**Hand-over note: six-axis collaborative robot arm with two-finger gripper**

The customer is a specialist maker of catering and light-assembly automation, selling through dealers. It needs an arm that stacks cups and small packs beside staff, without a fence. Volume: 500 a year.

**Arm**
- 6 kg on the flange, gripper included, at 900 mm reach.
- First three joints at least 130°/s, last three 200°/s.
- Travel each way: base and last three joints 320°, elbow 135°, shoulder 85° from upright.
- Repeatability 0.05 mm.
- Feels a touch on any moving link, can be led by hand, and holds its pose if power fails. ISO 10218-1 and ISO/TS 15066 apply.
- IP54, in rooms up to 40 °C.
- At most 33 kg complete, for two people to lift.
- Foot within 250 × 250 mm, plugged cable aside. Benches have four M8 threads on a 196 mm square.

**Gripper**
- Goods up to 90 mm wide and 1 kg. At least 35 N at each finger, full stroke within 2.5 s, grip kept without power.
- Can be set by hand to any angle up to 80° either way.
- Comes off without tools. It is also sold for other arms, so it runs from the customer's own supply box (24 V, RS-485).

**Connections**
- Tool flange ISO 9409-1-50-4-M6, with two eight-pole M8 sockets sharing 24 V, 3 A.
- Existing cabinet: 48 V, 10 A (20 A for 3 s), CAN FD, two stop channels, size 3A heavy-duty connector. Average draw 400 W.

**Service**
- Dealers change a joint's electronics, or a whole joint, on site with hand tools.

The maker has machining, sheet-metal work, electronics assembly and test rigs, and regular suppliers of castings, forgings, mouldings, extrusions, gears, rubber and coatings.

## Design

## What 6 kg at 900 mm asks of each joint

The load alone puts 6 × 9.81 × 0.9 = 53 N m on the shoulder, J2. The links beyond it add about 19.5 kg × 9.81 × 0.45 m = 86 N m, so J2 holds roughly 140 N m. The elbow, J3, holds about 59 N m. Both are estimates until the arm is weighed link by link.

| Joint | Need, N m | Gear limit, average / peak | Motor × 100 × 0.7 | Brake × 100 | Speed |
|---|---|---|---|---|---|
| J1 | acceleration only | 140 / 204 | 140 | 200 | 150°/s |
| J2 | about 140 | 140 / 204 | 140 | 200 | 150°/s |
| J3 | about 59 | 64 / 107 | 70 | 100 | 180°/s |
| J4, J5 | about 20, load 200 mm ahead of the flange | 39 / 70 | 38 | 50 | 225°/s |
| J6 | 6, load 100 mm off axis | 39 / 70 | 38 | 50 | 225°/s |

The 0.7 is the assumed gear efficiency. The middle gear's peak lies below J2's load and the small gear's average limit below J3's, so three sizes are needed. At J2, 140 N m × 2.62 rad/s / 0.7 is 524 W, all that its 525 W motor has. The 130°/s asked for takes 454 W; what is left for acceleration has to be worked out from the motor's short-time torque. Each brake holds its joint, and 100 times its torque stays below its gear's peak.

## Main choices

| Question | Taken | Alternative | Why it loses |
|---|---|---|---|
| Gear | strain wave, 100:1 | planetary | one arc minute of backlash moves the tip 0.26 mm; the target is 0.05 |
| Joint sizes | three | one large size | motor and brake weigh 0.9 kg more; at J5 and J6 that adds about 14 N m to J2 |
| Sensing touch | torque sensor after each gear | motor current | a 10 N push at the tip is 9 N m at J2, where the gear itself loses some 60 |
| Upper arm | tube 94 / 84 mm | tube 60 / 50 mm | the payload bends it 0.30 mm at the tip instead of 0.07 |
| Link layout | links side by side | fork round the elbow | it must span a drive barrel 172 mm long |

The upper arm stands 161 mm beside J1, and the elbow brings the forearm back to within 6 mm of J1's plane. The forearm then swings 142 mm aside to carry J5, which puts the flange back on J4's line.

## Weight round the sensor, torque through it

Each joint is a complete module inside a cast barrel. The next link is bolted through the torque sensor's rim to the outer ring of a crossed roller bearing, so weight and tilt bypass the four measuring spokes. Only torque runs from the gear's flexible cup through the output flange, sensor hub and spokes.

One bearing takes both. A 200 N m tilt on the large one's 91 mm roller circle is a couple of 2.2 kN, which its maker must confirm against its rating. The eight M5 rim screws on a 106 mm circle see at most 4 × 200 / (8 × 0.106) = 0.94 kN each, against a preload of about 7 kN.

Behind the gear sit the frameless motor, brake, two code rings and two boards. At 150°/s the large rotor turns at 2,500 rpm, so a fixed-to-output tube with a 13 mm bore keeps the wires off it. Both shaft angles are read absolutely.

## Castings, tube and small pieces

| Pieces | Material | Process and what it asks |
|---|---|---|
| Base, six joint housings, forearm | A356-T6 | sand cast, housings and forearm on cores; walls mostly 6 mm or more; seats milled, then painted |
| Arm tube | 6063-T6 | extruded; ends turned to 86 mm for the housings' spigots |
| Motor and gear housings, end plates, flange parts, tilt covers | 6061-T6 | turned; all but the covers then milled or drilled |
| Torque sensors | 7075-T6 | turned; spokes milled |
| Rotor shafts, output flanges | 42CrMo4 | turned; shaft seats ground |
| Cable tubes | stainless 304 | turned from tube, ground |
| Mounting plate, heat blocks, gripper shells, bracket, drive block, cranks, links, fingers | 6061-T6 | milled; the bracket is turned first |
| Yoke; lead screw and tilt hubs | phosphor bronze; stainless 303 | milled; turned |
| Caps, collars; link and crank covers | PC-ABS; ABS | moulded with draft |
| Light ring; cable brackets | PC; PA6-GF30 | moulded |
| Finger pads, cable holder; button pad | EPDM; silicone | moulded |
| Gaskets; boards | foam; FR4 | cut from sheet; etched and reflowed |

At 500 of each casting a year, sand moulds suit the volume, and a sand core forms the barrel's inside, which is wider than its openings. The large and the small cap serve two joints each, which helps to justify their moulds.

Gear sets, bearings, motors, brakes, encoder rings, strain gauges, seals, connectors, quick changer, gripper gear motor and fasteners are bought.

## A gripper that keeps its hold

Parallel links 55 mm long keep the fingers upright. A motor of 0.3 N m turns an M6 × 1 screw at about 27% efficiency: 2π × 0.3 / 0.001 × 0.27 = 509 N on the yoke. The pad force is 250 × 11 cos(θ − 38°) / (55 cos θ), which is least with the fingers shut: 41 N before pin friction. At 400 rpm the 12.7 mm stroke takes 1.9 s. The thread's 3.4° lead angle locks itself, so no brake is needed.

The body tilts on two hubs whose screws clamp it in its fork. A sprung latch releases the whole gripper at the changer.

## Wires inside, one cable outside

Seven bus sections run inside the arm from the foot's socket to the tool board, with two AWG20 wires a pole. The first carries 4.2 A in each. Loose, fine-stranded wires tied on both sides of a joint are meant to take its full turn each way.

The gripper must also work on other arms, so its 4 mm cable runs outside from the customer's box. One strap on the forearm and two on the tube hold it, with free lengths of 980, 640 and 1,160 mm at wrist, elbow and foot.

Aluminium blocks and soft pads lead heat from the drive transistors into the module, and from the 24 V converter into the flange.

Each tool socket must get an electronic cut-out set to 1.6 A, just above the 1.5 A of its contacts. The model still has self-resetting fuses of 2.6 A, which let a tool overload them, and hot contacts can burn someone or start a fire. The manual must state 1.5 A.

## Building it, and opening it again

Each module is built and calibrated on the bench, then screwed to the neighbouring link, through notches in its flange. The barrel, with its mouth seal, slides over through a fitting sleeve and takes eight screws from the cap side. Work goes from base to wrist. Harnesses go in along the way; the flange's electronics, caps and gripper follow.

Four small screws free a cap, and the drive board lies directly under it. To change a joint, the dealer also unplugs the harness, takes the plug off its wires, draws them out of the tube and needs the fitting sleeve.

## Check against the brief

The model that follows still lacks five changes: the gripper's hand-worked clamp, the torque sensors' circuit on the drive board, the tool sockets' cut-outs, their larger converter, and new free lengths or straps for the gripper cable. All must be in before the first delivery. J5's limit in the controller guards people, so the arm isn't released until that limit has been tested.

| Target | Verdict |
|---|---|
| 6 kg at 900 mm | to be tested: J2 needs about 140 N m, its gear's limit for average torque |
| 130 and 200°/s | met by rating: 150 to 225°/s; J2's acceleration at full load is still to be worked out |
| Travel | missed at J5 with the gripper on: folded back, it meets the forearm. The controller must stop J5 while a hand still fits between them, by a safety-rated limit set anew with each tilt of the gripper; question to the buyer: is the remaining travel enough, as a full turn needs a much longer forearm and J3 has little torque to spare? Otherwise met by range: ±360°, elbow ±150°, shoulder about ±95° over a bench; wires and gripper cable to be tested |
| 0.05 mm repeatability | to be tested |
| Touch, hand guiding, safety standards | to be tested; every joint has a torque sensor. Wide open, the gripper's pads press with 147 N before pin friction, above the 140 N that ISO/TS 15066 allows on a hand, so its board must limit the motor's current there |
| Pose held without power | met by rating: six brakes, J2's with 200 N m against about 140 |
| IP54, 40 °C | to be tested; seals, gaskets and sealed metal joints are provided |
| 33 kg | met: 29.3 kg |
| Foot 250 mm, bench threads | met: 220 mm plate, holes on 196 mm |
| Goods 90 mm, 1 kg | width met: 99.7 mm between pads; holding 1 kg to be tested |
| 35 N, 2.5 s | force to be tested: 41 N before pin friction; time met by calculation: 1.9 s |
| Grip kept without power | met: self-locking screw, its 3.4° lead below a friction angle of about 9° |
| Tilt 80° by hand | angle met: 91.5°; setting by hand alone missed, as the hubs' screws need a hex key. A hand-worked clamp must take over their clamping, while they still hold the hubs to the body; the clamp's holding force has to be worked out |
| Tool-free release, own supply | met |
| Tool flange, sockets, cabinet | flange and cabinet met; sockets missed: they are rated 1.5 A each, but the light ring takes 2 W / 24 V = 0.08 A on top of their 3 A, so the model's 3 A converter falls short while the ring is lit and must give 3.1 A |
| 400 W average | to be tested over a working cycle |
| Service on site | drive board to be tested: the tube's wires pass through its 17 mm bore, so the dealer must take the bus plug off its wires unless it fits through; reading board to be tested, as a code ring must come off first and be set again; the torque sensor's board missed, as the joint must come apart for it, so its circuit must move to the drive board, the gauges' weak signal be tested for noise on its way through the tube, and the controller keep each sensor's calibration for when that board is changed; whole joint to be tested, and it needs the sleeve |

**Weak spots that stay open**
- J2 has no margin for holding full load at full reach all day; that shortens its gear's life. Every 100 mm that the load's centre lies ahead of the flange adds 6 N m, which also takes J3 past its gear's 64. Both average torques must be worked out over the working cycle; a joint above its limit needs a larger gear.
- Near the ends of travel the gripper cable bends tighter than 30 mm. It may kink on a bench, so its free lengths or straps must be changed before release, and its lie must be tried at set-up.

design.py (build123d, millimetres) builds the pieces and their assembly, and ends with product, the parts list, where each made piece names the folder of its shop programs. Its other words: bodies: what moves as one, the first standing still; joins: how the copies of a body hold; joints: a tree, each at 0 in the pose drawn; holds_by: the pair that keeps a setting, or hand, or load; stops: copies that meet at the end of a range; loops: pins that close a linkage; couples: gears, screws, belts and cables; order: each copy with the way it comes from, and how far; show: about six seconds of the product at work; stands: false if it is held, hung or bolted down; mounted: what a wall, door or bench holds; yearly: how many are made in a year; spec: the ratings, loads, sizes and flows of such a product; drives: what moves each axis; tools: tool points with their payload; unit: two parts of one bought reducer or screw; harnesses: wires and cables with their ends, holds and runs, cut to length. Part 1 of 4:

FILE: design.py
"""Six-axis collaborative arm, 6 kg at 900 mm, with a quick changer and a two-finger gripper."""

import math
from collections import defaultdict
from dataclasses import dataclass
from functools import cache
from typing import NamedTuple

from build123d import *


# ---------------------------------------------------------------- Axes
SHOULDER_HEIGHT, UPPER_ARM, FOREARM, WRIST, SIDE_STEP = 135, 411, 368, 121, 6
POSE = (-20, 27, 40, 0, 116, 0)  # from the arm standing straight up
TRAVEL = (360, 360, 150, 360, 360, 360)
SPEED = (150, 150, 180, 225, 225, 225)
RATIO = 100
J1_SEAM, J2_SEAM, J3_SEAM, J4_SEAM, J5_SEAM, J6_SEAM = 57, 93, 101, 75, 84, 64  # each along its axis
SEAM_GAP = 0.5
TUBE_OFFSET, FOREARM_OFFSET = 161, 142

# ---------------------------------------------------------------- Fasteners and fits
PITCH = {2: 0.4, 2.5: 0.45, 3: 0.5, 4: 0.7, 5: 0.8, 6: 1, 8: 1.25}
CLEARANCE = {2: 2.4, 2.5: 2.9, 3: 3.4, 4: 4.5, 5: 5.5, 6: 6.6, 8: 9}
HEAD = {2: 3.8, 2.5: 4.5, 3: 5.5, 4: 7, 5: 8.5, 6: 10, 8: 13}
KEY = {2: 1.5, 2.5: 2, 3: 2.5, 4: 3, 5: 4, 6: 5, 8: 6}
LEAD_IN, SLIP, GEAR_FIT, FLOAT = 0.4, 0.06, 0.01, 0.02  # chamfer; play of pilots, of those that centre the gear (H6 on h5), of the sprung bearing
PRESS, PIN_FIT, BEARING_FIT, RUBBER_FIT = 0.04, 0.02, 0.01, 0.3  # interferences; the bearings' are k5 and M6
# Screws are class 12.9, tightened as 8.8 where they go into aluminium; every metal thread gets medium threadlocker
DOWEL_D, DOWEL_L, REAMER_RUN_OUT = 3, 8, 0.6  # dowels are m6 in H7, drawn at their nominal size

# ---------------------------------------------------------------- Joint modules
# The next link is bolted, through the torque sensor's rim, to the main bearing's outer ring, so weight and tilt go round the spokes.
# Torque alone goes from the flexspline through the output flange, the sensor's hub and its spokes.
SHAFT_D, SHAFT_BORE, SHAFT_END_D, BRAKE_SEAT_D, BRAKE_FLATS, MAGNET_SEAT_D = 25, 19.5, 22.5, 24, 23, 28
BALL_OD, BALL_W = 37, 7  # bearing 61805
SNAP_T, SNAP_W, SNAP_DEPTH, SNAP_GROOVE_W = 1.2, 1.75, 0.5, 1.3
SEAL_OD, SEAL_W, MOUTH_SEAL_H = 32, 4, 2.5
CABLE_TUBE_OD, CABLE_TUBE_ID = 15, 13
TUBE_BALL_OD, TUBE_BALL_W, TUBE_SEAL_OD, TUBE_SEAL_W = 21, 4, 21, 3  # bearing 61702
SPIGOT_D, SPIGOT_L, BOSS_T = 17, 1.5, 4.5
PILOT_H, SENSOR_RECESS, BEAM_W, SLIT_W, WINDOW_R, RIM_GAP, KEEPER_GRIP = 2, 3, 2, 2.6, 2.2, 0.3, 2.3
END_PLATE_T, LEAD_SLOT_W, LEAD_SLOT_H, LEAD_ANGLE = 9, 9, 7, 90
# Two-track nonius rings, 32 and 31 pole pairs, the outer track's poles 1.5 mm wide, one on each side of the reading board
CODE_OD, CODE_BORE, CODE_TRACKS, CODE_T, CODE_HUB_L, CODE_GAP = 34.5, 19, (30.56, 23.36), 1.5, 3.5, 1.4  # the gap is to the board
BOARD_T, BOARD_PCD, BOARD_HOLE, BOARD_BORE = 1.6, 44, 2.7, 17
DRIVE_BOARD_D, READING_BOARD_D, SENSOR_BOARD_D = 64, 56, 52
DRIVE_BOARD_FLAT, SENSOR_BOARD_FLAT = 29, 19
LOWER_STANDOFF, UPPER_STANDOFF, STANDOFF_AF, STANDOFF_STUD, WASHER_T = 7, 8, 4.5, 4.5, 0.5
SHAFT_TAIL, SET_SCREW_L = LOWER_STANDOFF - CODE_GAP - CODE_T, 3
HEAT_W, HEAT_FROM, HEAT_TO, HEAT_H, HEAT_SCREW_ANGLES, HEAT_GRIP = 24, 18, 29, 14, (74, 106), 7
GAP_PAD_W, GAP_PAD_T = 7, 2
BRACKET_T, BRACKET_REACH, BRACKET_POST, RING_T = 4, 15.5, 11, 0.8

# Pins of the plugs, from pin 1 on
BUS_NETS = ("+48V", "+48V", "CANH", "STO1", "GND", "GND", "CANL", "STO2")
TOOL_BUS_NETS = ("+48V", "+48V", "CANH", "GND", "GND", "CANL")
BRAKE_NETS = ("FUSED", "BRAKE")
ENCODER_NETS = ("+5V", "GND", "SCK", "MISO", "MOSI", "CS1", "CS2", "GND")
SENSOR_NETS = ("+3V3", "GND", "SDA", "SCL")
GAUGE_NETS = ("+3V3", "GND", "SIGP", "SIGN")
BUTTON_NETS = ("+3V3", "GND", "KEYS")
LIGHT_NETS = ("+24V_L", "RED", "GREEN", "BLUE")
GRIPPER_NETS = ("+24V", "GND", "A", "B")
GRIP_MOTOR_NETS = ("U", "V", "W", "+3V3", "GND", "HALL1", "HALL2", "HALL3")


def socket_nets(k):
    a, b, c = 3 * k + 1, 3 * k + 2, 3 * k + 3
    return f"IN{a}", f"OUT{a}", f"OUT{b}", f"OUT{c}", f"+24V_{'AB'[k]}", f"IN{c}", f"IN{b}", "GND"


@dataclass(frozen=True)
class Module:
    """One size of joint. z runs from the barrel's mouth toward its cap."""

    name: str
    gear: int
    pitch_d: float
    boss_d: float  # of the flexspline
    cup_l: float
    cup_pcd: float
    cup_screw: tuple  # thread, length
    cup_screws: int
    ring_d: float  # of the circular spline
    spline_w: float
    ring_screw: tuple
    race_d: float
    roller_d: float
    bearing_w: float
    body_d: float
    bore_d: float  # of the barrel's mouth
    rim_pcd: float
    rim_screw: tuple
    mount_pcd: float
    mount_screw: tuple
    flange_t: float
    pilot_d: float
    hub_pcd: float
    hub_screw: tuple
    output_d: float
    output_t: float
    spoke_w: float
    sensor_t: float
    stator_d: float
    stator_l: float
    rotor_d: float
    brake_l: float
    rated: float
    peak: float

    ring_pcd = property(lambda m: m.ring_d - 8)
    plate_pcd = property(lambda m: m.body_d - 8)
    brake_pcd = property(lambda m: m.stator_d - 6.5)
    hub_d = property(lambda m: m.hub_pcd + m.hub_screw[0] + 6)
    rim_spigot_d = property(lambda m: m.pilot_d + 4)
    bearing_d = property(lambda m: m.bore_d - 2 * MOUTH_SEAL_H)
    bearing_bore = property(lambda m: m.pitch_d + 4)
    relief_d = property(lambda m: m.bore_d - 1.5)
    flange_d = property(lambda m: m.bearing_d - 1)
    link_bore = property(lambda m: m.pilot_d - 8)
    web_bore = property(lambda m: m.body_d + 2)
    z_gauges = property(lambda m: SENSOR_RECESS - SEAM_GAP)
    z_output = property(lambda m: m.sensor_t - SEAM_GAP)
    z_spokes = property(lambda m: m.z_output - 3)
    z_rim = property(lambda m: m.z_spokes - SPIGOT_L)
    z_relief = property(lambda m: m.z_rim + 1 + SEAL_W)
    z_bearing = property(lambda m: m.z_spokes + m.ring_screw[0] + 1)
    z_bearing_end = property(lambda m: m.z_bearing + m.bearing_w)
    z_gear = property(lambda m: m.z_bearing_end + PILOT_H + 0.5)
    z_cup = property(lambda m: m.z_output + m.output_t)
    z_motor = property(lambda m: m.z_cup + m.cup_l)
    z_spline = property(lambda m: m.z_motor - m.spline_w)
    z_flange = property(lambda m: m.z_motor - PILOT_H)
    z_seat = property(lambda m: m.z_flange + m.flange_t)
    z_web = property(lambda m: m.z_seat + m.mount_screw[1] - m.flange_t - 1)
    z_front_ball = property(lambda m: m.z_motor + SEAL_W + 1.5)
    z_stator = property(lambda m: m.z_front_ball + BALL_W + 2.5)
    z_plate = property(lambda m: m.z_stator + m.stator_l + 2)
    z_rear_ball = property(lambda m: m.z_plate - 1)
    z_brake = property(lambda m: m.z_plate + END_PLATE_T)
    z_encoder = property(lambda m: m.z_brake + m.brake_l)
    z_tube_ball = property(lambda m: m.z_encoder - TUBE_BALL_W)
    z_reading = property(lambda m: m.z_encoder + LOWER_STANDOFF)
    z_drive = property(lambda m: m.z_reading + BOARD_T + UPPER_STANDOFF)
    z_top = property(lambda m: m.z_drive + BOARD_T)


LARGE = Module(
    "large", gear=25, pitch_d=64, boss_d=40, cup_l=34, cup_pcd=30, cup_screw=(6, 12), cup_screws=8, ring_d=85, spline_w=10,
    ring_screw=(4, 50), race_d=91, roller_d=4, bearing_w=11, body_d=92, bore_d=120, rim_pcd=106, rim_screw=(5, 35),
    mount_pcd=104, mount_screw=(5, 16), flange_t=8, pilot_d=92, hub_pcd=50, hub_screw=(5, 10), output_d=60, output_t=8,
    spoke_w=14, sensor_t=12, stator_d=76, stator_l=32, rotor_d=48, brake_l=16, rated=140, peak=204)
MEDIUM = Module(
    "medium", gear=20, pitch_d=51, boss_d=32, cup_l=29, cup_pcd=24, cup_screw=(5, 10), cup_screws=8, ring_d=70, spline_w=7.5,
    ring_screw=(3, 40), race_d=74, roller_d=3.5, bearing_w=10, body_d=76, bore_d=102, rim_pcd=88, rim_screw=(4, 30),
    mount_pcd=87, mount_screw=(4, 16), flange_t=8, pilot_d=76, hub_pcd=40, hub_screw=(4, 10), output_d=48, output_t=6,
    spoke_w=12, sensor_t=11, stator_d=60, stator_l=28, rotor_d=40, brake_l=14, rated=64, peak=107)
SMALL = Module(
    "small", gear=17, pitch_d=43, boss_d=27, cup_l=26.5, cup_pcd=22, cup_screw=(3, 8), cup_screws=12, ring_d=62, spline_w=6.5,
    ring_screw=(3, 35), race_d=64.5, roller_d=2.5, bearing_w=8, body_d=66, bore_d=86, rim_pcd=75, rim_screw=(3, 25),
    mount_pcd=74, mount_screw=(3, 14), flange_t=7, pilot_d=64, hub_pcd=34, hub_screw=(3, 8), output_d=40, output_t=4,
    spoke_w=10, sensor_t=10, stator_d=50, stator_l=20, rotor_d=35, brake_l=12, rated=39, peak=70)

# ---------------------------------------------------------------- Barrels, caps and branches
WALL, BRANCH_FLANGE, SEAM_SLANT, STRADDLE = 6, 13, 22, 22.5
BARREL_PILOT_L = 4  # the module's flange is free in the bore until this last stretch
MARK_D, MARK_DEPTH, MARK_FROM_SEAM, MARK_ANGLE = 2, 0.6, 2.5, 90  # zero marks on both sides of a joint's seam
CAP_WALL, CAP_SINK, CAP_BAND, CAP_BEVEL = 3, 1.2, 13, 3
GASKET_T, GASKET_GAP, GASKET_W = 1.5, 1, 3.2  # closed-cell foam, squeezed by a third
CAP_SCREW_ANGLES, CAP_SCREW_DROP = (45, 135, 225, 315), 6
RIB_W, RIB_DEPTH, RIB_DROP, RIB_SET_BACK, RIB_SEAT_D = 4, 7.5, 11, 4.2, 5


class Barrel(NamedTuple):
    rows: tuple  # height over the mouth, radius
    seam: float  # where the cap's seam crosses the axis


LARGE_BARREL = Barrel(((26, 67.5), (70, 69), (117, 67), (143, 62), (166, 53), (184, 40)), 120)
MEDIUM_BARREL = Barrel(((24, 60), (62, 62), (106, 60), (133, 54.5), (156, 45), (172, 34)), 108)
SMALL_BARREL = Barrel(((24, 52), (58, 53.5), (96, 51.5), (121, 47), (142, 38.5), (157, 29)), 98)


@dataclass(frozen=True)
class Housing:
    """A barrel along z with a branch along x."""

    module: Module
    barrel: Barrel
    mouth_d: float
    branch_z: float
    branch_x: float
    branch_d: float
    saddle: tuple  # its raised edge: x, lowest z, highest z, half width
    drives: Module = None  # the module whose sensor is screwed to the branch
    clock: float = 0  # the turn of that sensor's bolt circle


TUBE_D, TUBE_BORE, TUBE_SEAT_D, TUBE_SPIGOT_L, TUBE_SPIGOT_BORE = 94, 84, 86, 26, 70
TUBE_START, TUBE_END, TUBE_SCREW_AT = 85, 330, 9
COLLAR_H, COLLAR_D, COLLAR_TOP_D, COLLAR_WALL, COLLAR_SCREW_R = 18, 114, 105, 2, 49.5
COLLAR_SCREW_ANGLES = (5.5, 174.5)
FOREARM_END, FOREARM_END_D, FOREARM_PCD, FOREARM_PILOT_D, FOREARM_BORE, FOREARM_GRIP = 301, 94, 80, 62, 52, 8
FOREARM_SCREW, FOREARM_WELL_D, FOREARM_WELL_L = (3, 16), 6, 22
FOREARM_SCREW_ANGLES = (-150, -105, -80, 80, 105, 150)  # none inside the bend, where no straight driver reaches

SHOULDER = Housing(LARGE, LARGE_BARREL, 130, SHOULDER_HEIGHT - J1_SEAM, J2_SEAM - SEAM_GAP, 128, (27, 19, 135, 66.5), LARGE, STRADDLE)
LOWER = Housing(LARGE, LARGE_BARREL, 128, TUBE_OFFSET - J2_SEAM, TUBE_START, COLLAR_D, (11, 13, 123, 71.5))
UPPER = Housing(MEDIUM, MEDIUM_BARREL, 110, TUBE_OFFSET - J3_SEAM, UPPER_ARM - TUBE_END, COLLAR_D, (12, 11, 112, 64))
ELBOW = Housing(SMALL, SMALL_BARREL, 98, J4_SEAM, J3_SEAM - SIDE_STEP - SEAM_GAP, 110, (19, 19, 105, 53), MEDIUM)
PITCH_HOUSING = Housing(SMALL, SMALL_BARREL, 98, FOREARM_OFFSET - J5_SEAM, FOREARM - FOREARM_END, FOREARM_END_D, (15, 14, 102, 55))
WRIST_HOUSING = Housing(SMALL, SMALL_BARREL, 90, J6_SEAM, J5_SEAM - SEAM_GAP, 98, (22, 18, 108, 52), SMALL, STRADDLE)

# Forearm sections: y and z of the inner edge, y and z of the outer edge, width
FOREARM_ROOT = J4_SEAM + SEAM_GAP
FOREARM_ROWS = (
    (-49, FOREARM_ROOT, 49, FOREARM_ROOT, 98), (-46, 100, 49, 91, 95), (-34, 127, 56, 110, 85), (-9, 157, 75, 136, 73),
    (23, 185, 100, 164, 64), (58, 211, 128, 192, 59), (93, 234, 157, 219, 58), (107, 257, 174, 252, 63),
    (107, 274, 177, 273, 69), (100, 285, 184, 285, 84), (96, 293, 188, 293, 92), (95, FOREARM_END, 189, FOREARM_END, FOREARM_END_D))
FOREARM_ROOM = (
    (-28, 84, 28, 84, 56), (-35, 103, 39, 96, 74), (-28, 126, 49, 112, 73), (-3, 155, 69, 138, 62), (29, 183, 94, 166, 53),
    (64, 209, 122, 194, 48), (99, 233, 151, 221, 47), (113, 256, 168, 252, 51), (116, 276, 168, 276, 52), (116, 294, 168, 294, 52))

# ---------------------------------------------------------------- Base
PLATE_W, PLATE_T, PLATE_R, PLATE_BOLTS = 220, 10, 6, 196
FOOT_W, FOOT_T, FOOT_R, FOOT_BOLTS, FOOT_BOSS_H, FOOT_SEAT, FOOT_DOWELS = 176, 13, 19, 140, 18, 11, 162
NECK = ((85, 12), (79, 19), (69, 29), (65.5, 43), (65, J1_SEAM - SEAM_GAP))  # radius, height
BASE_ROOM = ((74, 0), (72, 12), (62, 24), (57, 43))
INLET_Z, INLET_D, INLET_W, INLET_H, INLET_X, INLET_WALL, INLET_SCREWS = 22, 22, 46, 40, 90, 11, 30  # heavy-duty connector, size 3A
HOOD_FROM, HOOD_TO, GLAND_THREAD, GLAND_STUD, GLAND_L, MAIN_CABLE_D = 15, 63, 20, 6, 23, 11

# ---------------------------------------------------------------- Flange unit: z from the wrist's mouth outward
FLANGE_D, FLANGE_BORE, FLANGE_FACE = 88, 70, WRIST - J6_SEAM
LIGHT_D, LIGHT_BORE, LIGHT_FROM, LIGHT_TO, SKIRT_D, LIGHT_LEAD_ANGLE = 90, 84.5, 4.5, 10.5, 82, 90
LIGHT_SEALANT = 0.2  # between the light ring and the body
PLATE_FROM, BODY_TO, PLATE_TO, PLATE_BEVEL, FLANGE_PCD, FLANGE_SCREW_SEAT = 42.5, 47, 53, 2, 76, 49.8
FLANGE_SCREW_ANGLES = tuple(45 + 90 * k + side for k in range(4) for side in (-15, 15))
ISO_PCD, ISO_PILOT, ISO_RECESS, ISO_RECESS_DEPTH, ISO_DOWEL = 50, 63, 31.5, 6, 6  # ISO 9409-1-50-4-M6
SOCKET_ANGLES, SOCKET_Z, SOCKET_FLAT, SOCKET_FLAT_FROM, SOCKET_PITCH = (180, 270), 37, 42, 27, 1
TOOL_BOARD_D, TOOL_BOARD_PCD, TOOL_BOARD_FLAT = 69, 62, 25
TOOL_BOARD_Z = LIGHT_TO + PILOT_H + UPPER_STANDOFF
TOOL_HEAT_CORNER, TOOL_HEAT_H, TOOL_HEAT_GRIP, TOOL_HEAT_NOTCH, TOOL_HEAT_SCREW_ANGLES = (2, 8), 6.4, 3.6, 7, (22.5, 67.5)
BUTTON_D, BUTTON_PCD, BUTTON_BOARD_D, BUTTON_SCREWS = 9, 21, 49, 42
PAD_D, PAD_H, PAD_RIM, PAD_WEB, PAD_SQUEEZE = 36, 5, 1.5, 0.8, 0.3  # the squeeze is at bead and foot
SWITCH_H, SWITCH_GAP = 2.1, 0.3

# ---------------------------------------------------------------- Gripper: z from the flange's face, fingers along x
CHANGER_D, CHANGER_T, TOOL_PLATE_T = 71, 16, 6
GUARD = ((38, -3.5), (43, -2.5), (45, 1), (43, 6.5), (45.5, 11.5), (47, 16), (45, 20), (39, 21.5))  # radius, z
GUARD_NOSE = ((-30, -2, 20, 29), (-45, -2, 21, 23), (-55, 1, 22, 17), (-59, 6, 19, 10))  # x, from z, to z, half width
GUARD_EAR = ((32, -1, 19, 23), (44, 1, 20, 16), (50, 2.5, 20, 11), (53, 3.5, 16, 7))
GUARD_NOTCH_R, GUARD_NOTCH_Z = 18, 17
OUTLET_X, OUTLET_Z, OUTLET_W, OUTLET_R = -50, 19, 6, 20
STUD_D, STUD_NECK, STUD_TIP, KEY_PIN_D, KEY_PIN_L = 14, 10, 2.5, 6, 6
LATCH_W, LATCH_FROM, LATCH_TO, LATCH_BACK, LATCH_STROKE, RELEASE_D = 20, 7, 10, 11, 2.5, 8
GRIP_TOP = CHANGER_T + TOOL_PLATE_T
FORK_W, FORK_DEPTH, FORK_GIRTH, FORK_SHOULDER, FORK_RIM, FORK_ROUND = 77, 38, 86, 22, 4, 2
FORK_SCREWS, FORK_GRIP, WIRE_WAY, WIRE_DROP_X, DUCT_W, DUCT_DEPTH = (15, 10), 7, 4, 32, 9, 12
TILT_Z, TILT_GAP = 58, 0.5
HUB_D, HUB_FLANGE_D, HUB_FLANGE_T, HUB_PCD, HUB_DRAW, HUB_EDGE, CHEEK_WEB = 16, 24, 2, 10.4, 0.2, 0.3, 2.5
TILT_COVER_D, TILT_COVER_T, TILT_COVER_BEVEL = 34, 2, 1.2
COVER_THREAD, COVER_PITCH, COVER_SKIRT, COVER_BORE = 30, 1, 4.5, 26
SHELL_W, SHELL_T, SHELL_ROUND, SHELL_ROOM, SHELL_BOSS = 54, 18, 8, 11.5, 6.4
HEAD_W, HEAD_FROM, HEAD_FULL, HEAD_TO, HEAD_BLEND, HEAD_R = 64, 110, 118, 153, 12, 30
SHELL_SCREWS, SHELL_GRIP = ((16, 50), (18, 111)), 10  # from the back
FORK_THROAT = SHELL_T + TILT_GAP  # from the tilt axis; the body's face stops on its edge
TILT_STOP = round(90 + math.degrees(math.acos(SHELL_T / math.hypot(FORK_THROAT, FORK_DEPTH / 2)) - math.atan2(FORK_DEPTH / 2, FORK_THROAT)), 1)
CRANK_PIVOT, LINK_PIVOT, LINK_L, LINK_W, CRANK_T, LINK_T = (17, 128), (7.5, 144.5), 55, 9, 12, 12.6
COVER_T, COVER_FROM, COVER_TO, COVER_DEPTH = 1.8, 9, 46, 18.5
COVER_EDGE = ((31, -COVER_DEPTH), (35, -9.5))
CRANK_COVER_W, CRANK_COVER_T, CRANK_COVER_FROM, CRANK_COVER_TO = 8, 1.5, 12, 46
PEG_D, PEG_L, PEG_FIT, PEGS_AT = 3, 4, 0.1, (17, 38)
OPENING, WIDEST, LEVER, LEVER_LEVEL = 55, 74, 11, 38  # the links' angle from the tool axis
PIN_D, LEVER_PIN_D, FINGER_T, TIP_T, YOKE_T = 4, 3, 20, 12, 22
TIP_X, TIP_W, TIP_FROM, TIP_TO, PAD_WALL = -12, 6, 26, 52, 5  # from the finger's outer pin
TIP_HOLE_D, TIP_HOLE_PITCH, PAD_L, PAD_SIDE = 3, 11, 18, 3
SHUT = math.degrees(math.asin((PAD_WALL + TIP_W / 2 - TIP_X - CRANK_PIVOT[0]) / LINK_L))
OPENING_RANGE = (SHUT, WIDEST)  # from pad on pad to 110 between the bare tips

# ---------------------------------------------------------------- Gripper's drive
# 0.3 N m on a greased M6 x 1 screw, 27% efficient, pulls the yoke with 500 N: 40 N at each pad. Its lead angle of 3.4 degrees locks itself.
GRIP_TORQUE, GRIP_RPM, GRIP_FORCE, GRIP_PEAK = 0.3, 400, 500, 750
MOTOR_D, MOTOR_L, MOTOR_FACE, MOTOR_PILOT_D, MOTOR_PCD = 22, 38, 85.5, 10, 15.4
MOTOR_SHAFT_D, MOTOR_SHAFT_L, MOTOR_FLAT = 4, 10, 1.5
THRUST_BALL = JOURNAL_D, THRUST_OD, THRUST_W = 8, 22, 7  # bearing 608
BLOCK_W, BLOCK_T, BLOCK_WALL, BLOCK_ROOM_D, BLOCK_TO = 30, 26, 2.5, 19.6, 102
SCREW_D, SCREW_HUB_D, SCREW_FROM, THRUST_FROM, SCREW_TO = 6, 10.5, 88.5, 93, 123
THRUST_TO, SET_SCREW_Z = THRUST_FROM + THRUST_W, (SCREW_FROM + THRUST_FROM) / 2
BLOCK_GROOVE, SCREW_GROOVE = (23, THRUST_TO, THRUST_TO + 1.1), (7.6, THRUST_TO, THRUST_TO + 0.9)  # DIN 472 and DIN 471
GRIP_BOARD_L, GRIP_BOARD_W, GRIP_BOARD_Z, GRIP_BOARD_SCREWS = 37, 22, 86, 15

# ---------------------------------------------------------------- Straps and cable holder
STRAP_W, STRAP_T, STRAPS_AT, STRAP_ANGLES, STRAP_ROW, CABLE_D = 25, 2, (162, 268), (10, -30), 6, 4
HOLDER_L, HOLDER_W, HOLDER_TOP_W, HOLDER_H, HOLDER_WAIST_H, HOLDER_WAIST_R, HOLDER_FOOT = 46, 50, 34, 16, 13, 19, 36


# ================================================================ Features
class Holes(NamedTuple):
    """Like holes. Each place lies on the face, with z out of the metal. kind: drill, flat, ream or tap."""

    places: list
    d: float
    depth: float
    kind: str = "drill"
    above: float = 0  # how far over the place the tool meets metal
    fine: float = 0  # the pitch, if it isn't the coarse one

    @property
    def pitch(self):
        return self.fine or PITCH[self.d]


class Steps(NamedTuple):
    """A turned piece from z = start: (diameter, up to z) outside and inside."""

    start: float
    outside: list
    inside: list


FLIP = Rot(X=180)


def around(pcd, angles, z=0, down=False):
    return [Rot(Z=a) * Pos(pcd / 2, 0, z) * (FLIP if down else Location()) for a in angles]


def spaced(count, first=0):
    return [first + 360 * k / count for k in range(count)]


def radial(radius, angles, z):
    return [Rot(Z=a) * Pos(radius, 0, z) * Rot(Y=90) for a in angles]


def polar(radius, angle, z=0):
    return Vector(radius * math.cos(math.radians(angle)), radius * math.sin(math.radians(angle)), z)


def frame(origin, z_dir, x_dir):
    return Plane(origin, x_dir=x_dir, z_dir=z_dir).location


EIGHT, BETWEEN, DIAGONALS, SIXTEEN = spaced(8), spaced(8, 22.5), spaced(4, 45), spaced(16)


def tap_drill_depth(holes):
    return holes.depth + 3 * holes.pitch


def drill(patterns):
    for h in patterns:
        cuts = [(h.d, h.depth)]
        if h.kind == "tap":
            cuts.append((h.d - h.pitch, tap_drill_depth(h)))
        if h.kind == "ream":
            cuts.append((h.d - 0.2, h.depth + REAMER_RUN_OUT))
        for d, depth in cuts:
            with Locations(*[place * Pos(Z=(h.above - depth) / 2) for place in h.places]):
                Cylinder(d / 2, depth + h.above, mode=Mode.SUBTRACT)


def flank(start, steps, way, edge=LEAD_IN):
    """(radius, z) along the steps, with a chamfer on each proud corner. way: 1 outside, -1 inside."""
    points, z0 = [], start
    for k, (d, z1) in enumerate(steps):
        r = d / 2
        rises = [way * (r - steps[n][0] / 2) if 0 <= n < len(steps) else 1 for n in (k - 1, k + 1)]
        low, high = [min(edge, rise / 2) if d else 0 for rise in rises]
        points += [(r - way * low, z0), (r, z0 + low)] if low > 0 else [(r, z0)]
        points += [(r, z1 - high), (r - way * high, z1)] if high > 0 else [(r, z1)]
        z0 = z1
    return points


def spin(points, mode=Mode.ADD):
    with BuildSketch(Plane.XZ) as half:
        Polygon(*points, align=None)
    revolve(half.sketch, Axis.Z, mode=mode)


def turn(steps, edge=LEAD_IN):
    spin(flank(steps.start, steps.outside, 1, edge) + flank(steps.start, steps.inside, -1, edge)[::-1])


def turned(steps, holes=(), edge=LEAD_IN):
    with BuildPart() as piece:
        turn(steps, edge)
        drill(holes)
    return piece.part


def ring(od, bore, z0, z1, holes=(), edge=LEAD_IN):
    return turned(Steps(z0, [(od, z1)], [(bore, z1)]), holes, edge)


def disc(d, z0, z1, at=Location(), mode=Mode.ADD):
    with Locations(at * Pos(Z=(z0 + z1) / 2)):
        Cylinder(d / 2, z1 - z0, mode=mode)


def raise_sketch(sketch, z0, z1, mode=Mode.ADD, plane=Plane.XY):
    extrude(plane.offset(z0) * sketch, z1 - z0, dir=plane.z_dir, mode=mode)


# ================================================================ Joint module: made pieces
def rim_dowel(m):
    return around(m.rim_pcd, [202.5], -SEAM_GAP)


def mount_dowel(m):
    return around(m.mount_pcd, [195], m.z_seat)


def output_face_holes(m):
    """What a link needs to take a torque sensor, in the module's frame."""
    size, length = m.rim_screw
    return [Holes(around(m.rim_pcd, EIGHT, -SEAM_GAP), size, length - m.z_bearing_end - SEAM_GAP + 1, "tap"),
            Holes(rim_dowel(m), DOWEL_D, DOWEL_L / 2, "ream")]


def moved(patterns, place):
    return [h._replace(places=[place * p for p in h.places]) for h in patterns]


def hub_dowels(m):
    return around(m.hub_pcd, DIAGONALS[1::2], m.z_output)


def keeper_places(m, z):
    """Four screws that keep the sensor on the main bearing until the module is bolted to its link."""
    return around(m.rim_pcd, BETWEEN[1::2], z, down=True)


def torque_sensor_steps(m):
    return Steps(-SEAM_GAP, [(m.bore_d - 2 * RIM_GAP, m.z_rim), (m.rim_spigot_d - GEAR_FIT, m.z_spokes), (m.hub_d - 1, m.z_output)],
                 [(m.pilot_d, m.z_gauges), (CABLE_TUBE_ID, m.z_output - SPIGOT_L - 0.3), (SPIGOT_D, m.z_output)])


def torque_sensor_holes(m):
    hub, size, rim_t = around(m.hub_pcd, BETWEEN, m.z_gauges, down=True), m.hub_screw[0], m.z_rim + SEAM_GAP
    return [Holes(around(m.rim_pcd, EIGHT, -SEAM_GAP, down=True), CLEARANCE[m.rim_screw[0]], rim_t),
            Holes(hub, CLEARANCE[size], m.sensor_t - SENSOR_RECESS),
            Holes(keeper_places(m, -SEAM_GAP), CLEARANCE[3], rim_t),
            Holes(hub, HEAD[size] + 0.5, size, "flat"),
            Holes(keeper_places(m, -SEAM_GAP), HEAD[3] + 0.5, rim_t - KEEPER_GRIP, "flat"),
            Holes(around(BOARD_PCD, DIAGONALS[::2], m.z_gauges, down=True), 2.5, 4.8, "tap"),
            Holes([place * FLIP for place in rim_dowel(m)], DOWEL_D + 0.1, rim_t),
            Holes([place * Pos(Z=m.z_gauges - m.z_output) * FLIP for place in hub_dowels(m)], DOWEL_D, m.sensor_t - SENSOR_RECESS, "ream")]


def sensor_windows(m):
    """Between four measuring spokes and four thin beams. The beams run on into the rim"""
    with BuildSketch() as windows:
        Circle(m.pilot_d / 2 - 1)
        Circle(m.hub_d / 2, mode=Mode.SUBTRACT)
        for angle in (0, 90):
            Rectangle(m.bore_d, m.spoke_w, rotation=angle, mode=Mode.SUBTRACT)
            Rectangle(m.bore_d, BEAM_W, rotation=angle + 45, mode=Mode.SUBTRACT)
            SlotCenterToCenter(BOARD_PCD + 3, 5.5, rotation=angle + 45, mode=Mode.SUBTRACT)
        fillet(windows.vertices(), WINDOW_R)
    return windows.sketch


def sensor_slits(m):
    with BuildSketch() as slits:
        with PolarLocations((m.hub_d + m.pilot_d) / 4 - 0.5, 4):
            SlotOverall((m.pilot_d - m.hub_d) / 2 - 4, SLIT_W)
    return slits.sketch


def make_torque_sensor(m):
    with BuildPart() as sensor:
        turn(torque_sensor_steps(m))
        raise_sketch(sensor_windows(m), 0, m.z_output, Mode.SUBTRACT)
        raise_sketch(sensor_slits(m), 0, m.z_output, Mode.SUBTRACT)
        drill(torque_sensor_holes(m))
    return sensor.part


def output_flange_steps(m):
    """Its recess centres the flexspline's boss, its spigot the sensor's hub."""
    end = m.z_cup + SPIGOT_L
    return Steps(m.z_output - SPIGOT_L, [(SPIGOT_D - GEAR_FIT, m.z_output), (m.output_d, end)],
                 [(CABLE_TUBE_ID, m.z_output), (CABLE_TUBE_OD - PRESS, m.z_cup), (m.boss_d + GEAR_FIT, end)])


def cup_places(m, z):
    return around(m.cup_pcd, spaced(m.cup_screws), z)


def ring_holes(m, z, depth):
    return [Holes(around(m.ring_pcd, SIXTEEN, z), CLEARANCE[m.ring_screw[0]], depth)]


def output_flange_holes(m):
    through = m.output_t + SPIGOT_L
    return [Holes(cup_places(m, m.z_cup), m.cup_screw[0], m.output_t, "tap"),
            Holes(around(m.hub_pcd, BETWEEN, m.z_output + through), m.hub_screw[0], through, "tap"),
            Holes([place * Pos(Z=through) for place in hub_dowels(m)], DOWEL_D, through, "ream")]


def make_output_flange(m):
    return turned(output_flange_steps(m), output_flange_holes(m))


def cable_tube_steps(m):
    return Steps(m.z_output, [(CABLE_TUBE_OD, m.z_drive)], [(CABLE_TUBE_ID, m.z_drive)])


def make_cable_tube(m):
    return turned(cable_tube_steps(m))


def gear_housing_steps(m):
    seat, end = m.ring_d + GEAR_FIT, m.z_spline + PILOT_H
    return Steps(m.z_gear - PILOT_H, [(m.body_d, end)], [(seat, m.z_gear), (m.pitch_d + 3, m.z_spline), (seat, end)])


def gear_housing_holes(m):
    return ring_holes(m, m.z_spline, m.z_spline - m.z_gear)


def make_gear_housing(m):
    return turned(gear_housing_steps(m), gear_housing_holes(m))


def motor_housing_steps(m):
    return Steps(m.z_flange, [(m.flange_d - SLIP, m.z_seat), (m.body_d, m.z_plate)],
                 [(m.ring_d + GEAR_FIT, m.z_motor), (SEAL_OD, m.z_front_ball), (BALL_OD - BEARING_FIT, m.z_stator),
                  (m.stator_d + SLIP, m.z_plate)])


def bore_groove(m):
    """Diameter, from z, to z. With the shaft's, its snap ring makes the front bearing the fixed one."""
    return BALL_OD + 2 * SNAP_DEPTH, m.z_front_ball + BALL_W, m.z_front_ball + BALL_W + SNAP_GROOVE_W


def shaft_groove(m):
    return SHAFT_D - 2 * SNAP_DEPTH, m.z_front_ball - SNAP_GROOVE_W, m.z_front_ball


def motor_housing_holes(m):
    size, length = m.ring_screw
    return [Holes(around(m.ring_pcd, SIXTEEN, m.z_motor, down=True), size, m.z_bearing + length - m.z_motor + 1.2, "tap"),
            Holes(around(m.mount_pcd, BETWEEN, m.z_flange, down=True), m.mount_screw[0], m.flange_t + 0.5, "tap"),
            Holes([place * Pos(Z=-m.flange_t) * FLIP for place in mount_dowel(m)], DOWEL_D, m.flange_t + 0.5, "ream"),
            Holes(around(m.plate_pcd, DIAGONALS, m.z_plate), 3, 8, "tap")]


def driver_notches(m):
    """They let the sensor's rim screws and their driver past the flange."""
    with BuildSketch() as notches:
        with PolarLocations(m.body_d / 2 + 10.1, len(EIGHT)):
            RectangleRounded(20, round(HEAD[m.rim_screw[0]] + m.rim_pcd / 9), 3.2)
    return notches.sketch


def lead_slot(m):
    with BuildSketch() as slot:
        with PolarLocations(m.plate_pcd / 2, 1, LEAD_ANGLE):
            SlotCenterToCenter(12, LEAD_SLOT_W)
    return slot.sketch


def make_motor_housing(m):
    with BuildPart() as housing:
        turn(motor_housing_steps(m))
        disc(*bore_groove(m), mode=Mode.SUBTRACT)
        raise_sketch(driver_notches(m), m.z_flange, m.z_seat, Mode.SUBTRACT)
        raise_sketch(lead_slot(m), m.z_plate - LEAD_SLOT_H, m.z_plate, Mode.SUBTRACT)
        drill(motor_housing_holes(m))
    return housing.part


def rotor_shaft_steps(m):
    end, journal = m.z_encoder + SHAFT_TAIL, SHAFT_D + BEARING_FIT
    return Steps(m.z_spline,
                 [(SHAFT_END_D + PRESS, m.z_motor), (journal, m.z_front_ball + BALL_W), (MAGNET_SEAT_D, m.z_stator + 1),
                  (MAGNET_SEAT_D + 3, m.z_stator + 3), (MAGNET_SEAT_D, m.z_rear_ball), (journal, m.z_rear_ball + BALL_W + 1),
                  (BRAKE_SEAT_D, end)], [(SHAFT_BORE, m.z_tube_ball), (TUBE_BALL_OD - BEARING_FIT, end)])


def brake_flats():
    with BuildSketch() as flats:
        with PolarLocations(BRAKE_FLATS / 2 + 5, 2):
            Rectangle(10, 22)
    return flats.sketch


def make_rotor_shaft(m):
    with BuildPart() as shaft:
        turn(rotor_shaft_steps(m))
        root, z0, z1 = shaft_groove(m)
        spin([(root / 2, z0), (SHAFT_D, z0), (SHAFT_D, z1), (root / 2, z1)], Mode.SUBTRACT)
        raise_sketch(brake_flats(), m.z_brake, m.z_encoder + SHAFT_TAIL, Mode.SUBTRACT)
    return shaft.part


def end_plate_steps(m):
    return Steps(m.z_plate - SPIGOT_L, [(m.stator_d, m.z_plate), (m.body_d, m.z_brake)],
                 [(BALL_OD + FLOAT, m.z_rear_ball + BALL_W + 1), (SHAFT_D + 5, m.z_brake)])


def end_plate_holes(m):
    return [Holes(around(m.plate_pcd, DIAGONALS, m.z_brake), CLEARANCE[3], END_PLATE_T),
            Holes(around(m.brake_pcd, spaced(3), m.z_brake), 2.5, 6, "tap")]


def lead_notch(m):
    """It keeps the motor's leads inside the module's diameter."""
    with BuildSketch() as notch:
        with PolarLocations(m.stator_d / 2 + 9, 1, LEAD_ANGLE):
            RectangleRounded(16, LEAD_SLOT_W, 3.2)
    return notch.sketch


def make_end_plate(m):
    with BuildPart() as plate:
        turn(end_plate_steps(m))
        raise_sketch(lead_notch(m), m.z_plate, m.z_brake, Mode.SUBTRACT)
        drill(end_plate_holes(m))
    return plate.part


def heat_block_holes():
    screws = around(BOARD_PCD, HEAT_SCREW_ANGLES, HEAT_H)
    return [Holes(screws, CLEARANCE[2.5], HEAT_H), Holes(screws, 4.8, HEAT_H - HEAT_GRIP, "flat")]


def make_heat_block():
    """It leads the heat of the drive's transistors down into the module's metal."""
    with BuildPart() as block:
        with Locations((0, HEAT_FROM, 0)):
            Box(HEAT_W, HEAT_TO - HEAT_FROM, HEAT_H, align=(Align.CENTER, Align.MIN, Align.MIN))
        drill(heat_block_holes())
    return block.part


def make_cable_bracket():
    """A foot under a screw, and a post that the harness is tied to."""
    with BuildPart() as bracket:
        with BuildSketch():
            Circle(3.2)
            Rectangle(BRACKET_REACH + 1.5, 4.4, align=(Align.MIN, Align.CENTER))
            Circle(1.6, mode=Mode.SUBTRACT)
        extrude(amount=BRACKET_T)
        with BuildSketch(Plane.XY.offset(BRACKET_T)):
            with Locations((BRACKET_REACH, 0)):
                RectangleRounded(2.6, 4, 0.8)
        extrude(amount=BRACKET_POST, taper=1)
    return bracket.part


# ================================================================ Boards
def board_outline(d, screws, bore=0, flats=(), hole=BOARD_HOLE):
    """flats: (angle, distance from the middle), where wires pass the edge."""
    with BuildSketch() as outline:
        Circle(d / 2)
        if bore:
            Circle(bore / 2, mode=Mode.SUBTRACT)
        for angle, distance in flats:
            with PolarLocations(distance + 10, 1, angle):
                Rectangle(20, d, mode=Mode.SUBTRACT)
        with Locations(*screws):
            Circle(hole / 2, mode=Mode.SUBTRACT)
    return outline.sketch


def flat_piece(outline, thickness):
    with BuildPart() as piece:
        raise_sketch(outline, 0, thickness)
    return piece.part


def make_drive_board():
    flats = [(angle, DRIVE_BOARD_FLAT) for angle in (0, 90, 270)]
    return flat_piece(board_outline(DRIVE_BOARD_D, around(BOARD_PCD, DIAGONALS), BOARD_BORE, flats), BOARD_T)


def make_reading_board():
    with BuildSketch() as outline:
        add(board_outline(READING_BOARD_D, around(BOARD_PCD, DIAGONALS), BOARD_BORE))
        with Locations((0, 0.3 - HEAT_FROM)):  # round the heat block
            RectangleRounded(HEAT_W + 0.8, 20, 1, align=(Align.CENTER, Align.MAX), mode=Mode.SUBTRACT)
    return flat_piece(outline.sketch, BOARD_T)


def make_sensor_board():
    screws = around(BOARD_PCD, DIAGONALS[1::2])
    return flat_piece(board_outline(SENSOR_BOARD_D, screws, BOARD_BORE, [(180, SENSOR_BOARD_FLAT)]), BOARD_T)


def make_tool_board():
    flats = [(LIGHT_LEAD_ANGLE, TOOL_BOARD_FLAT)]
    return flat_piece(board_outline(TOOL_BOARD_D, around(TOOL_BOARD_PCD, DIAGONALS), CABLE_TUBE_OD, flats), BOARD_T)


def make_button_board():
    return flat_piece(board_outline(BUTTON_BOARD_D, around(BUTTON_SCREWS, (90, 270)), hole=2.4), BOARD_T)


# ================================================================ Joint module: bought pieces
# The gear sets have the catalogue's cup, boss and length. Their bores, and the bolt circles of main bearings and brakes,
# are ordered to these sizes
def keeper_threads(m):
    return [Holes(keeper_places(m, m.z_rim), 3, 4.5, "tap")]


def make_main_bearing_outer(m):
    """Hardened and ground; its outside is the track of the mouth seal."""
    end = m.z_bearing_end
    holes = [Holes(around(m.rim_pcd, EIGHT, end), CLEARANCE[m.rim_screw[0]], end - m.z_rim), *keeper_threads(m)]
    steps = Steps(m.z_rim, [(m.bearing_d, end)], [(m.rim_spigot_d, m.z_bearing), (m.race_d + 0.1, end)])
    return turned(steps, holes) - roller_track(m, 0.05)


def make_main_bearing_inner(m):
    steps = Steps(m.z_bearing, [(m.race_d, m.z_bearing_end), (m.ring_d, m.z_gear)],
                  [(m.bearing_bore, m.z_bearing + SEAL_W), (m.bearing_bore - 1.5, m.z_gear)])
    return turned(steps, ring_holes(m, m.z_gear, m.z_gear - m.z_bearing)) + roller_track(m)


def roller_track(m, play=0):
    r, z, half = m.race_d / 2, m.z_bearing + m.bearing_w / 2, m.roller_d / math.sqrt(2) + play
    with BuildPart() as track:
        spin([(r - half, z), (r, z - half), (r + half, z), (r, z + half)])
    return track.part


def make_circular_spline(m):
    return ring(m.ring_d, m.pitch_d + 0.2, m.z_spline, m.z_motor, ring_holes(m, m.z_motor, m.spline_w))


def make_flexspline(m):
    bore, boss, r, z, wall = CABLE_TUBE_OD / 2 + 0.5, m.boss_d / 2, m.pitch_d / 2, m.z_cup, 0.7
    floor = z + SPIGOT_L + 0.5
    with BuildPart() as cup:
        spin([(bore, z), (boss - 0.3, z), (boss, z + 0.3), (boss, floor), (r, floor), (r, m.z_motor - 0.5), (r - wall, m.z_motor - 0.5),
              (r - wall, floor + wall), (boss, floor + wall), (boss, z + BOSS_T), (bore, z + BOSS_T)])
        drill([Holes(cup_places(m, z + BOSS_T), CLEARANCE[m.cup_screw[0]], BOSS_T)])
    return cup.part


def make_wave_generator(m):
    """Its hub holds the seal that keeps the grease out of the hollow rotor."""
    hub = SHAFT_D + 1
    return turned(Steps(m.z_spline - TUBE_SEAL_W - 0.5, [(hub, m.z_spline), (m.pitch_d - 1.5, m.z_motor - 1), (hub - 1.5, m.z_motor)],
                        [(TUBE_SEAL_OD, m.z_spline), (SHAFT_END_D, m.z_motor)]), edge=0.3)


def make_stator(m):
    z0, z1, bore = m.z_stator, m.z_stator + m.stator_l, m.rotor_d + 1
    with BuildPart() as stator:
        turn(Steps(z0, [(m.stator_d, z1)], [(bore + 3, z0 + 3), (bore, z1 - 3), (bore + 3, z1)]))
        with Locations((0, 0, (z0 + z1) / 2)), PolarLocations((m.stator_d + bore) / 4 - 2, 18):
            Box((m.stator_d - bore) / 2, 1.2, m.stator_l, mode=Mode.SUBTRACT)
    return stator.part


def make_magnet_ring(m):
    return ring(m.rotor_d, MAGNET_SEAT_D + SLIP, m.z_stator + 3, m.z_stator + m.stator_l - 3)


def brake_threads(m):
    return [Holes(around(BOARD_PCD, [*DIAGONALS, *HEAT_SCREW_ANGLES], m.z_encoder), 2.5, 5.8, "tap")]


def make_brake(m):
    """Magnet body, armature and counter plate round the disc's gap."""
    screws = around(m.brake_pcd, spaced(3), m.z_encoder)
    steps = Steps(m.z_brake, [(m.stator_d, m.z_encoder)], [(30, m.z_brake + 1.8), (m.stator_d - 12, m.z_brake + 4.2), (30, m.z_encoder)])
    return turned(steps, [Holes(screws, CLEARANCE[2.5], m.brake_l), Holes(screws, 5, m.brake_l - 7, "flat"), *brake_threads(m)])


def make_brake_disc(m):
    with BuildSketch() as bore:
        Circle((BRAKE_SEAT_D + SLIP) / 2)
        Rectangle(BRAKE_FLATS + SLIP, SHAFT_D, mode=Mode.INTERSECT)
    with BuildPart() as rotor:
        disc(28, m.z_brake, m.z_brake + 8)
        disc(m.stator_d - 13, m.z_brake + 2, m.z_brake + 4)
        raise_sketch(bore.sketch, m.z_brake, m.z_encoder, Mode.SUBTRACT)
    return rotor.part


MOTOR_HUB_D, OUTPUT_HUB_D = BRAKE_FLATS + 2 * SET_SCREW_L, CABLE_TUBE_OD + 2 * SET_SCREW_L


def set_screw_hole(hub_d):
    return [Holes(radial(hub_d / 2, [0], CODE_T + CODE_HUB_L / 2), 2.5, SET_SCREW_L + 0.2, "tap")]


def code_ring(hub_d, bore):
    """The coded face lies at z = 0. A set screw holds the hub, so that the ring comes off for service."""
    end = CODE_T + CODE_HUB_L
    return turned(Steps(0, [(CODE_OD, CODE_T), (hub_d, end)], [(min(CODE_BORE, bore + 1), CODE_T), (bore + GEAR_FIT, end)]), set_screw_hole(hub_d), 0.2)


def make_motor_encoder_ring():
    return code_ring(MOTOR_HUB_D, BRAKE_SEAT_D)


def make_output_encoder_ring():
    return code_ring(OUTPUT_HUB_D, CABLE_TUBE_OD)


ROTOR_BALL, TUBE_BALL = (SHAFT_D, BALL_OD, BALL_W), (CABLE_TUBE_OD, TUBE_BALL_OD, TUBE_BALL_W)


def make_bearing_inner(bore, od, width):
    return ring(bore + (od - bore) / 3, bore, 0, width, edge=0.2) + Pos(Z=width / 2) * Torus((bore + od) / 4, 0.14 * (od - bore))


def make_bearing_outer(bore, od, width):
    return ring(od, od - (od - bore) / 3, 0, width, edge=0.2) - Pos(Z=width / 2) * Torus((bore + od) / 4, 0.14 * (od - bore) + 0.03)


def make_lip_seal(shaft_d, bore_d, width=SEAL_W):
    """As fitted; its open side lies at z = 0."""
    r0, r1 = shaft_d / 2, (bore_d + RUBBER_FIT) / 2
    lip, back = (r1 - r0) / 4, width - 1
    with BuildPart() as seal:
        spin([(r1 - 0.4, 0), (r1, 0.4), (r1, width - 0.4), (r1 - 0.4, width), (r0 + lip, width), (r0, 1.2), (r0, 0.7), (r0 + lip, 0.7),
              (r0 + 1.8 * lip, back), (r1 - 1, back), (r1 - 1, 0)])
    return seal.part


def make_mouth_seal(m):
    return make_lip_seal(m.bearing_d, m.bore_d)


def make_gear_seal(m):
    return make_lip_seal(m.output_d, m.bearing_bore)


def snap_ring(od, gap, width=SNAP_W, thickness=SNAP_T):
    with BuildSketch() as outline:
        Circle(od / 2)
        Circle(od / 2 - width, mode=Mode.SUBTRACT)
        Rectangle(od, gap, align=(Align.MIN, Align.CENTER), mode=Mode.SUBTRACT)
    return flat_piece(outline.sketch, thickness)


def make_bore_snap_ring():
    return snap_ring(BALL_OD + 2 * SNAP_DEPTH, 6)


def make_shaft_snap_ring():
    return snap_ring(SHAFT_D + 2 * (SNAP_W - SNAP_DEPTH), 2)


def make_gap_pad():
    """At its free thickness; the drive's transistors, or the tool board, squeeze it by a fifth."""
    with BuildPart() as pad:
        Box(HEAT_W, GAP_PAD_W, GAP_PAD_T, align=(Align.CENTER, Align.MAX, Align.MIN))
    return pad.part


def make_wave_spring():
    return ring(BALL_OD - 1, 33, 0, 1, edge=0.1)


def make_gauge_foil(m):
    with BuildSketch() as foil:
        Circle(m.pilot_d / 2 - 1)
        Circle(m.pilot_d / 2 - 2.5, mode=Mode.SUBTRACT)
        with PolarLocations((m.hub_d + m.pilot_d) / 4 - 0.5, 4):
            Rectangle((m.pilot_d - m.hub_d) / 2 - 2, m.spoke_w - 1)
    return flat_piece(foil.sketch, 0.2)


def make_standoff(length):
    with BuildPart() as standoff:
        with BuildSketch():
            RegularPolygon(STANDOFF_AF / 2, 6, major_radius=False, rotation=30)
        extrude(amount=length)
        disc(2.5, -STANDOFF_STUD, 0)
        disc(2.5, length - 5.5, length, mode=Mode.SUBTRACT)
    return standoff.part

# ================================================================ Screws and pins
def socket(across, top, depth):
    with BuildSketch() as hexagon:
        RegularPolygon(across / 2, 6, major_radius=False)
    raise_sketch(hexagon.sketch, top - depth, top, Mode.SUBTRACT)


def make_screw(size, length):
    r, head = size / 2, HEAD[size] / 2
    with BuildPart() as screw:
        spin([(0, -length), (r - 0.3, -length), (r, 0.3 - length), (r, 0), (head, 0), (head, size - 0.3), (head - 0.3, size), (0, size)])
        socket(KEY[size], size, size / 2)
    return screw.part


def make_button_screw(size, length):
    r, head, high = size / 2, 0.95 * size, 0.55 * size
    with BuildPart() as screw:
        spin([(0, -length), (r - 0.5, -length), (r, 0.5 - length), (r, 0), (head, 0), (head, 0.4), (0.75 * head, 0.65 * high),
              (0.4 * head, high), (0, high)])
        socket(0.6 * size, high, 0.35 * size)
    return screw.part


def make_set_screw():
    with BuildPart() as screw:
        turn(Steps(-SET_SCREW_L, [(2.5, 0)], [(0, 0)]), 0.3)
        socket(1.3, 0, 1.2)
    return screw.part


def make_tapping_screw(length):
    with BuildPart() as screw:
        spin([(0, -length), (0.2, -length), (1.1, 1.8 - length), (1.1, 0), (2.1, 0), (2.1, 1), (1.4, 1.8), (0, 1.8)])
        socket(1.5, 1.8, 1)
    return screw.part


def make_pin(d, length):
    return ring(d, 0, 0, length, edge=0.3)


def make_nylon_washer():
    return ring(6, 2.7, 0, WASHER_T, edge=0.1)


# ================================================================ Barrels
BEHIND = Plane((0, 0, 0), x_dir=(-1, 0, 0), z_dir=(0, 1, 0))  # the side away from the branch


@cache
def girth(barrel, z):
    """The barrel's radius at that height."""
    curve = Edge.make_spline([Vector(r, h) for h, r in barrel.rows])
    return curve.find_intersection_points(Axis((0, z, 0), (1, 0, 0)))[0].X


def shrunk(barrel, wall):
    """(radius, z) of the barrel's flank, one wall further in."""
    curve = Edge.make_spline([Vector(r, h) for h, r in barrel.rows])
    return [(r - wall / curve.tangent_at(Vector(r, h)).Y, h) for h, r in barrel.rows]


def spin_curve(curve, corners, mode=Mode.ADD):
    """A body of revolution: a smooth curve, closed from its end to its start through the corners."""
    with BuildSketch(BEHIND) as half:
        with BuildLine():
            Spline(*curve)
            Polyline(curve[-1], *corners, curve[0])
        make_face()
    revolve(half.sketch, Axis.Z, mode=mode)


def seam_plane(barrel):
    return Plane(Pos(Z=barrel.seam) * Rot(Y=-SEAM_SLANT))


def seam_point(barrel, angle):
    """Radius and height of the seam at that angle from the branch."""
    z = barrel.seam
    for _ in range(4):
        z = barrel.seam + polar(girth(barrel, z), angle).X * math.tan(math.radians(SEAM_SLANT))
    return round(girth(barrel, z), 1), round(z, 1)


def cap_screw_places(barrel):
    """Under the heads, which lie sunk in the barrel."""
    heights = [seam_point(barrel, a)[1] - CAP_SCREW_DROP for a in CAP_SCREW_ANGLES]
    return [radial(round(girth(barrel, z) - 2.3, 1), [a], z)[0] for a, z in zip(CAP_SCREW_ANGLES, heights)]


def rib_seats(barrel):
    points = [(a, *seam_point(barrel, a)) for a in CAP_SCREW_ANGLES]
    return [Rot(Z=a) * Pos(r - RIB_SET_BACK - RIB_SEAT_D / 2, 0, z) for a, r, z in points]


def saddle_section(x, z0, z1, half_width, fullness):
    """Across the branch. fullness: 2 is round, 4 nearly square."""
    points = []
    for angle in spaced(32):
        way = polar(1, angle)
        way /= (abs(way.X) ** fullness + abs(way.Y) ** fullness) ** (1 / fullness)
        points.append(Vector(x, half_width * way.Y, (z0 + z1) / 2 - (z1 - z0) / 2 * way.X))
    return Face(Wire([Edge.make_spline(points, periodic=True, parameters=list(range(33)))]))


def branch_face(h):
    """On the branch's end, z out of it, x toward the cap."""
    return frame((h.branch_x, 0, h.branch_z), (1, 0, 0), (0, 0, 1))


@cache
def housing_skin(h):
    """Barrel and saddle, before the cap is parted off."""
    x, z0, z1, half = h.saddle
    r, top = h.branch_d / 2, h.barrel.rows[-1][0]
    end = (h.branch_x, h.branch_z - r, h.branch_z + r, r)
    middle = [(a + b) / 2 for a, b in zip(h.saddle, end)]
    with BuildPart() as skin:
        loft([saddle_section(*end, 2), saddle_section(*middle, 2.35), saddle_section(*h.saddle, 3.6)])
        loft([saddle_section(*h.saddle, 3.6), saddle_section(x - 9, z0 + 9, z1 - 9, half - 8, 3.6)])
        spin_curve(shrunk(h.barrel, 0), [(0, top), (0, 0), (h.mouth_d / 2, 0)])
    return skin.part


def branch_bore(h):
    return h.drives.link_bore if h.drives else FOREARM_BORE if h is PITCH_HOUSING else TUBE_SPIGOT_BORE


def branch_pilot(h):
    """Diameter and length."""
    if h.drives:
        return h.drives.pilot_d - SLIP, PILOT_H
    return (FOREARM_PILOT_D - SLIP, PILOT_H) if h is PITCH_HOUSING else (TUBE_SEAT_D - SLIP, TUBE_SPIGOT_L)


def housing_room(h, stock=0, beyond=1):
    """The cored inside: mouth, web, the room under the cap and the branch"""
    m = h.module
    mouth, pilot, web = (size / 2 - stock for size in (m.relief_d, m.flange_d, m.web_bore))
    z_pilot, web_top = m.z_seat - BARREL_PILOT_L - stock, m.z_web + 1
    narrow = min(h.branch_z - h.saddle[1], h.saddle[2] - h.branch_z) - WALL - 1
    wide, bore, out = h.branch_d / 2 - WALL - 4, branch_bore(h) / 2, branch_pilot(h)[1] + beyond
    with BuildPart() as branch:
        spin([(0, -h.branch_x), (narrow, -h.branch_x), (narrow, h.saddle[0] - h.branch_x), (wide, -BRANCH_FLANGE - 4),
              (wide - 4, -BRANCH_FLANGE), (bore, -BRANCH_FLANGE), (bore, out), (0, out + stock)])
    with BuildPart() as room:
        add(branch_face(h) * branch.part)
        disc(m.relief_d + 2 * WALL, 0, web_top, mode=Mode.SUBTRACT)
        with BuildPart():
            flank_points = shrunk(h.barrel, WALL)
            spin_curve(flank_points, [(0, flank_points[-1][1] + stock), (0, flank_points[0][1])])
            split(bisect_by=Plane.XY.offset(web_top))
        spin([(0, -beyond - stock), (mouth, -beyond), (mouth, z_pilot), (pilot, z_pilot), (pilot, m.z_seat - stock),
              (web, m.z_seat - stock), (web, web_top + 1), (0, web_top + 1)])
        with Locations(Rot(Z=LEAD_ANGLE) * Pos(m.web_bore / 2, 0, m.z_seat + 3)):
            Cylinder(5, 16)  # lets the motor's leads through the web
    return room.part


def forearm_screw_places():
    """On the face between forearm and pitch housing, z toward the elbow, x toward the pitch housing's cap."""
    return around(FOREARM_PCD, [180 + a for a in FOREARM_SCREW_ANGLES])


def mouth_holes(h):
    m = h.module
    return [Holes(around(m.mount_pcd, BETWEEN, m.z_seat, down=True), CLEARANCE[m.mount_screw[0]], m.z_web + 1 - m.z_seat),
            Holes([place * FLIP for place in mount_dowel(m)], DOWEL_D + 0.1, DOWEL_L / 2)]


def rear_holes(h):
    m = h.module
    return [Holes(around(m.mount_pcd, BETWEEN, m.z_web + 1), HEAD[m.mount_screw[0]] + (2 if m is SMALL else 0.5), 1, "flat", above=80),
            Holes(rib_seats(h.barrel), RIB_SEAT_D, RIB_DROP + 1, "flat", above=4)]


def branch_holes(h):
    if h.drives:
        return moved(output_face_holes(h.drives), branch_face(h) * Pos(Z=SEAM_GAP) * Rot(Z=h.clock))
    if h is PITCH_HOUSING:
        return moved([Holes(forearm_screw_places(), FOREARM_SCREW[0], 9.2, "tap"),
                      Holes(around(FOREARM_PCD, [180]), DOWEL_D, DOWEL_L / 2, "ream")], branch_face(h))
    return []
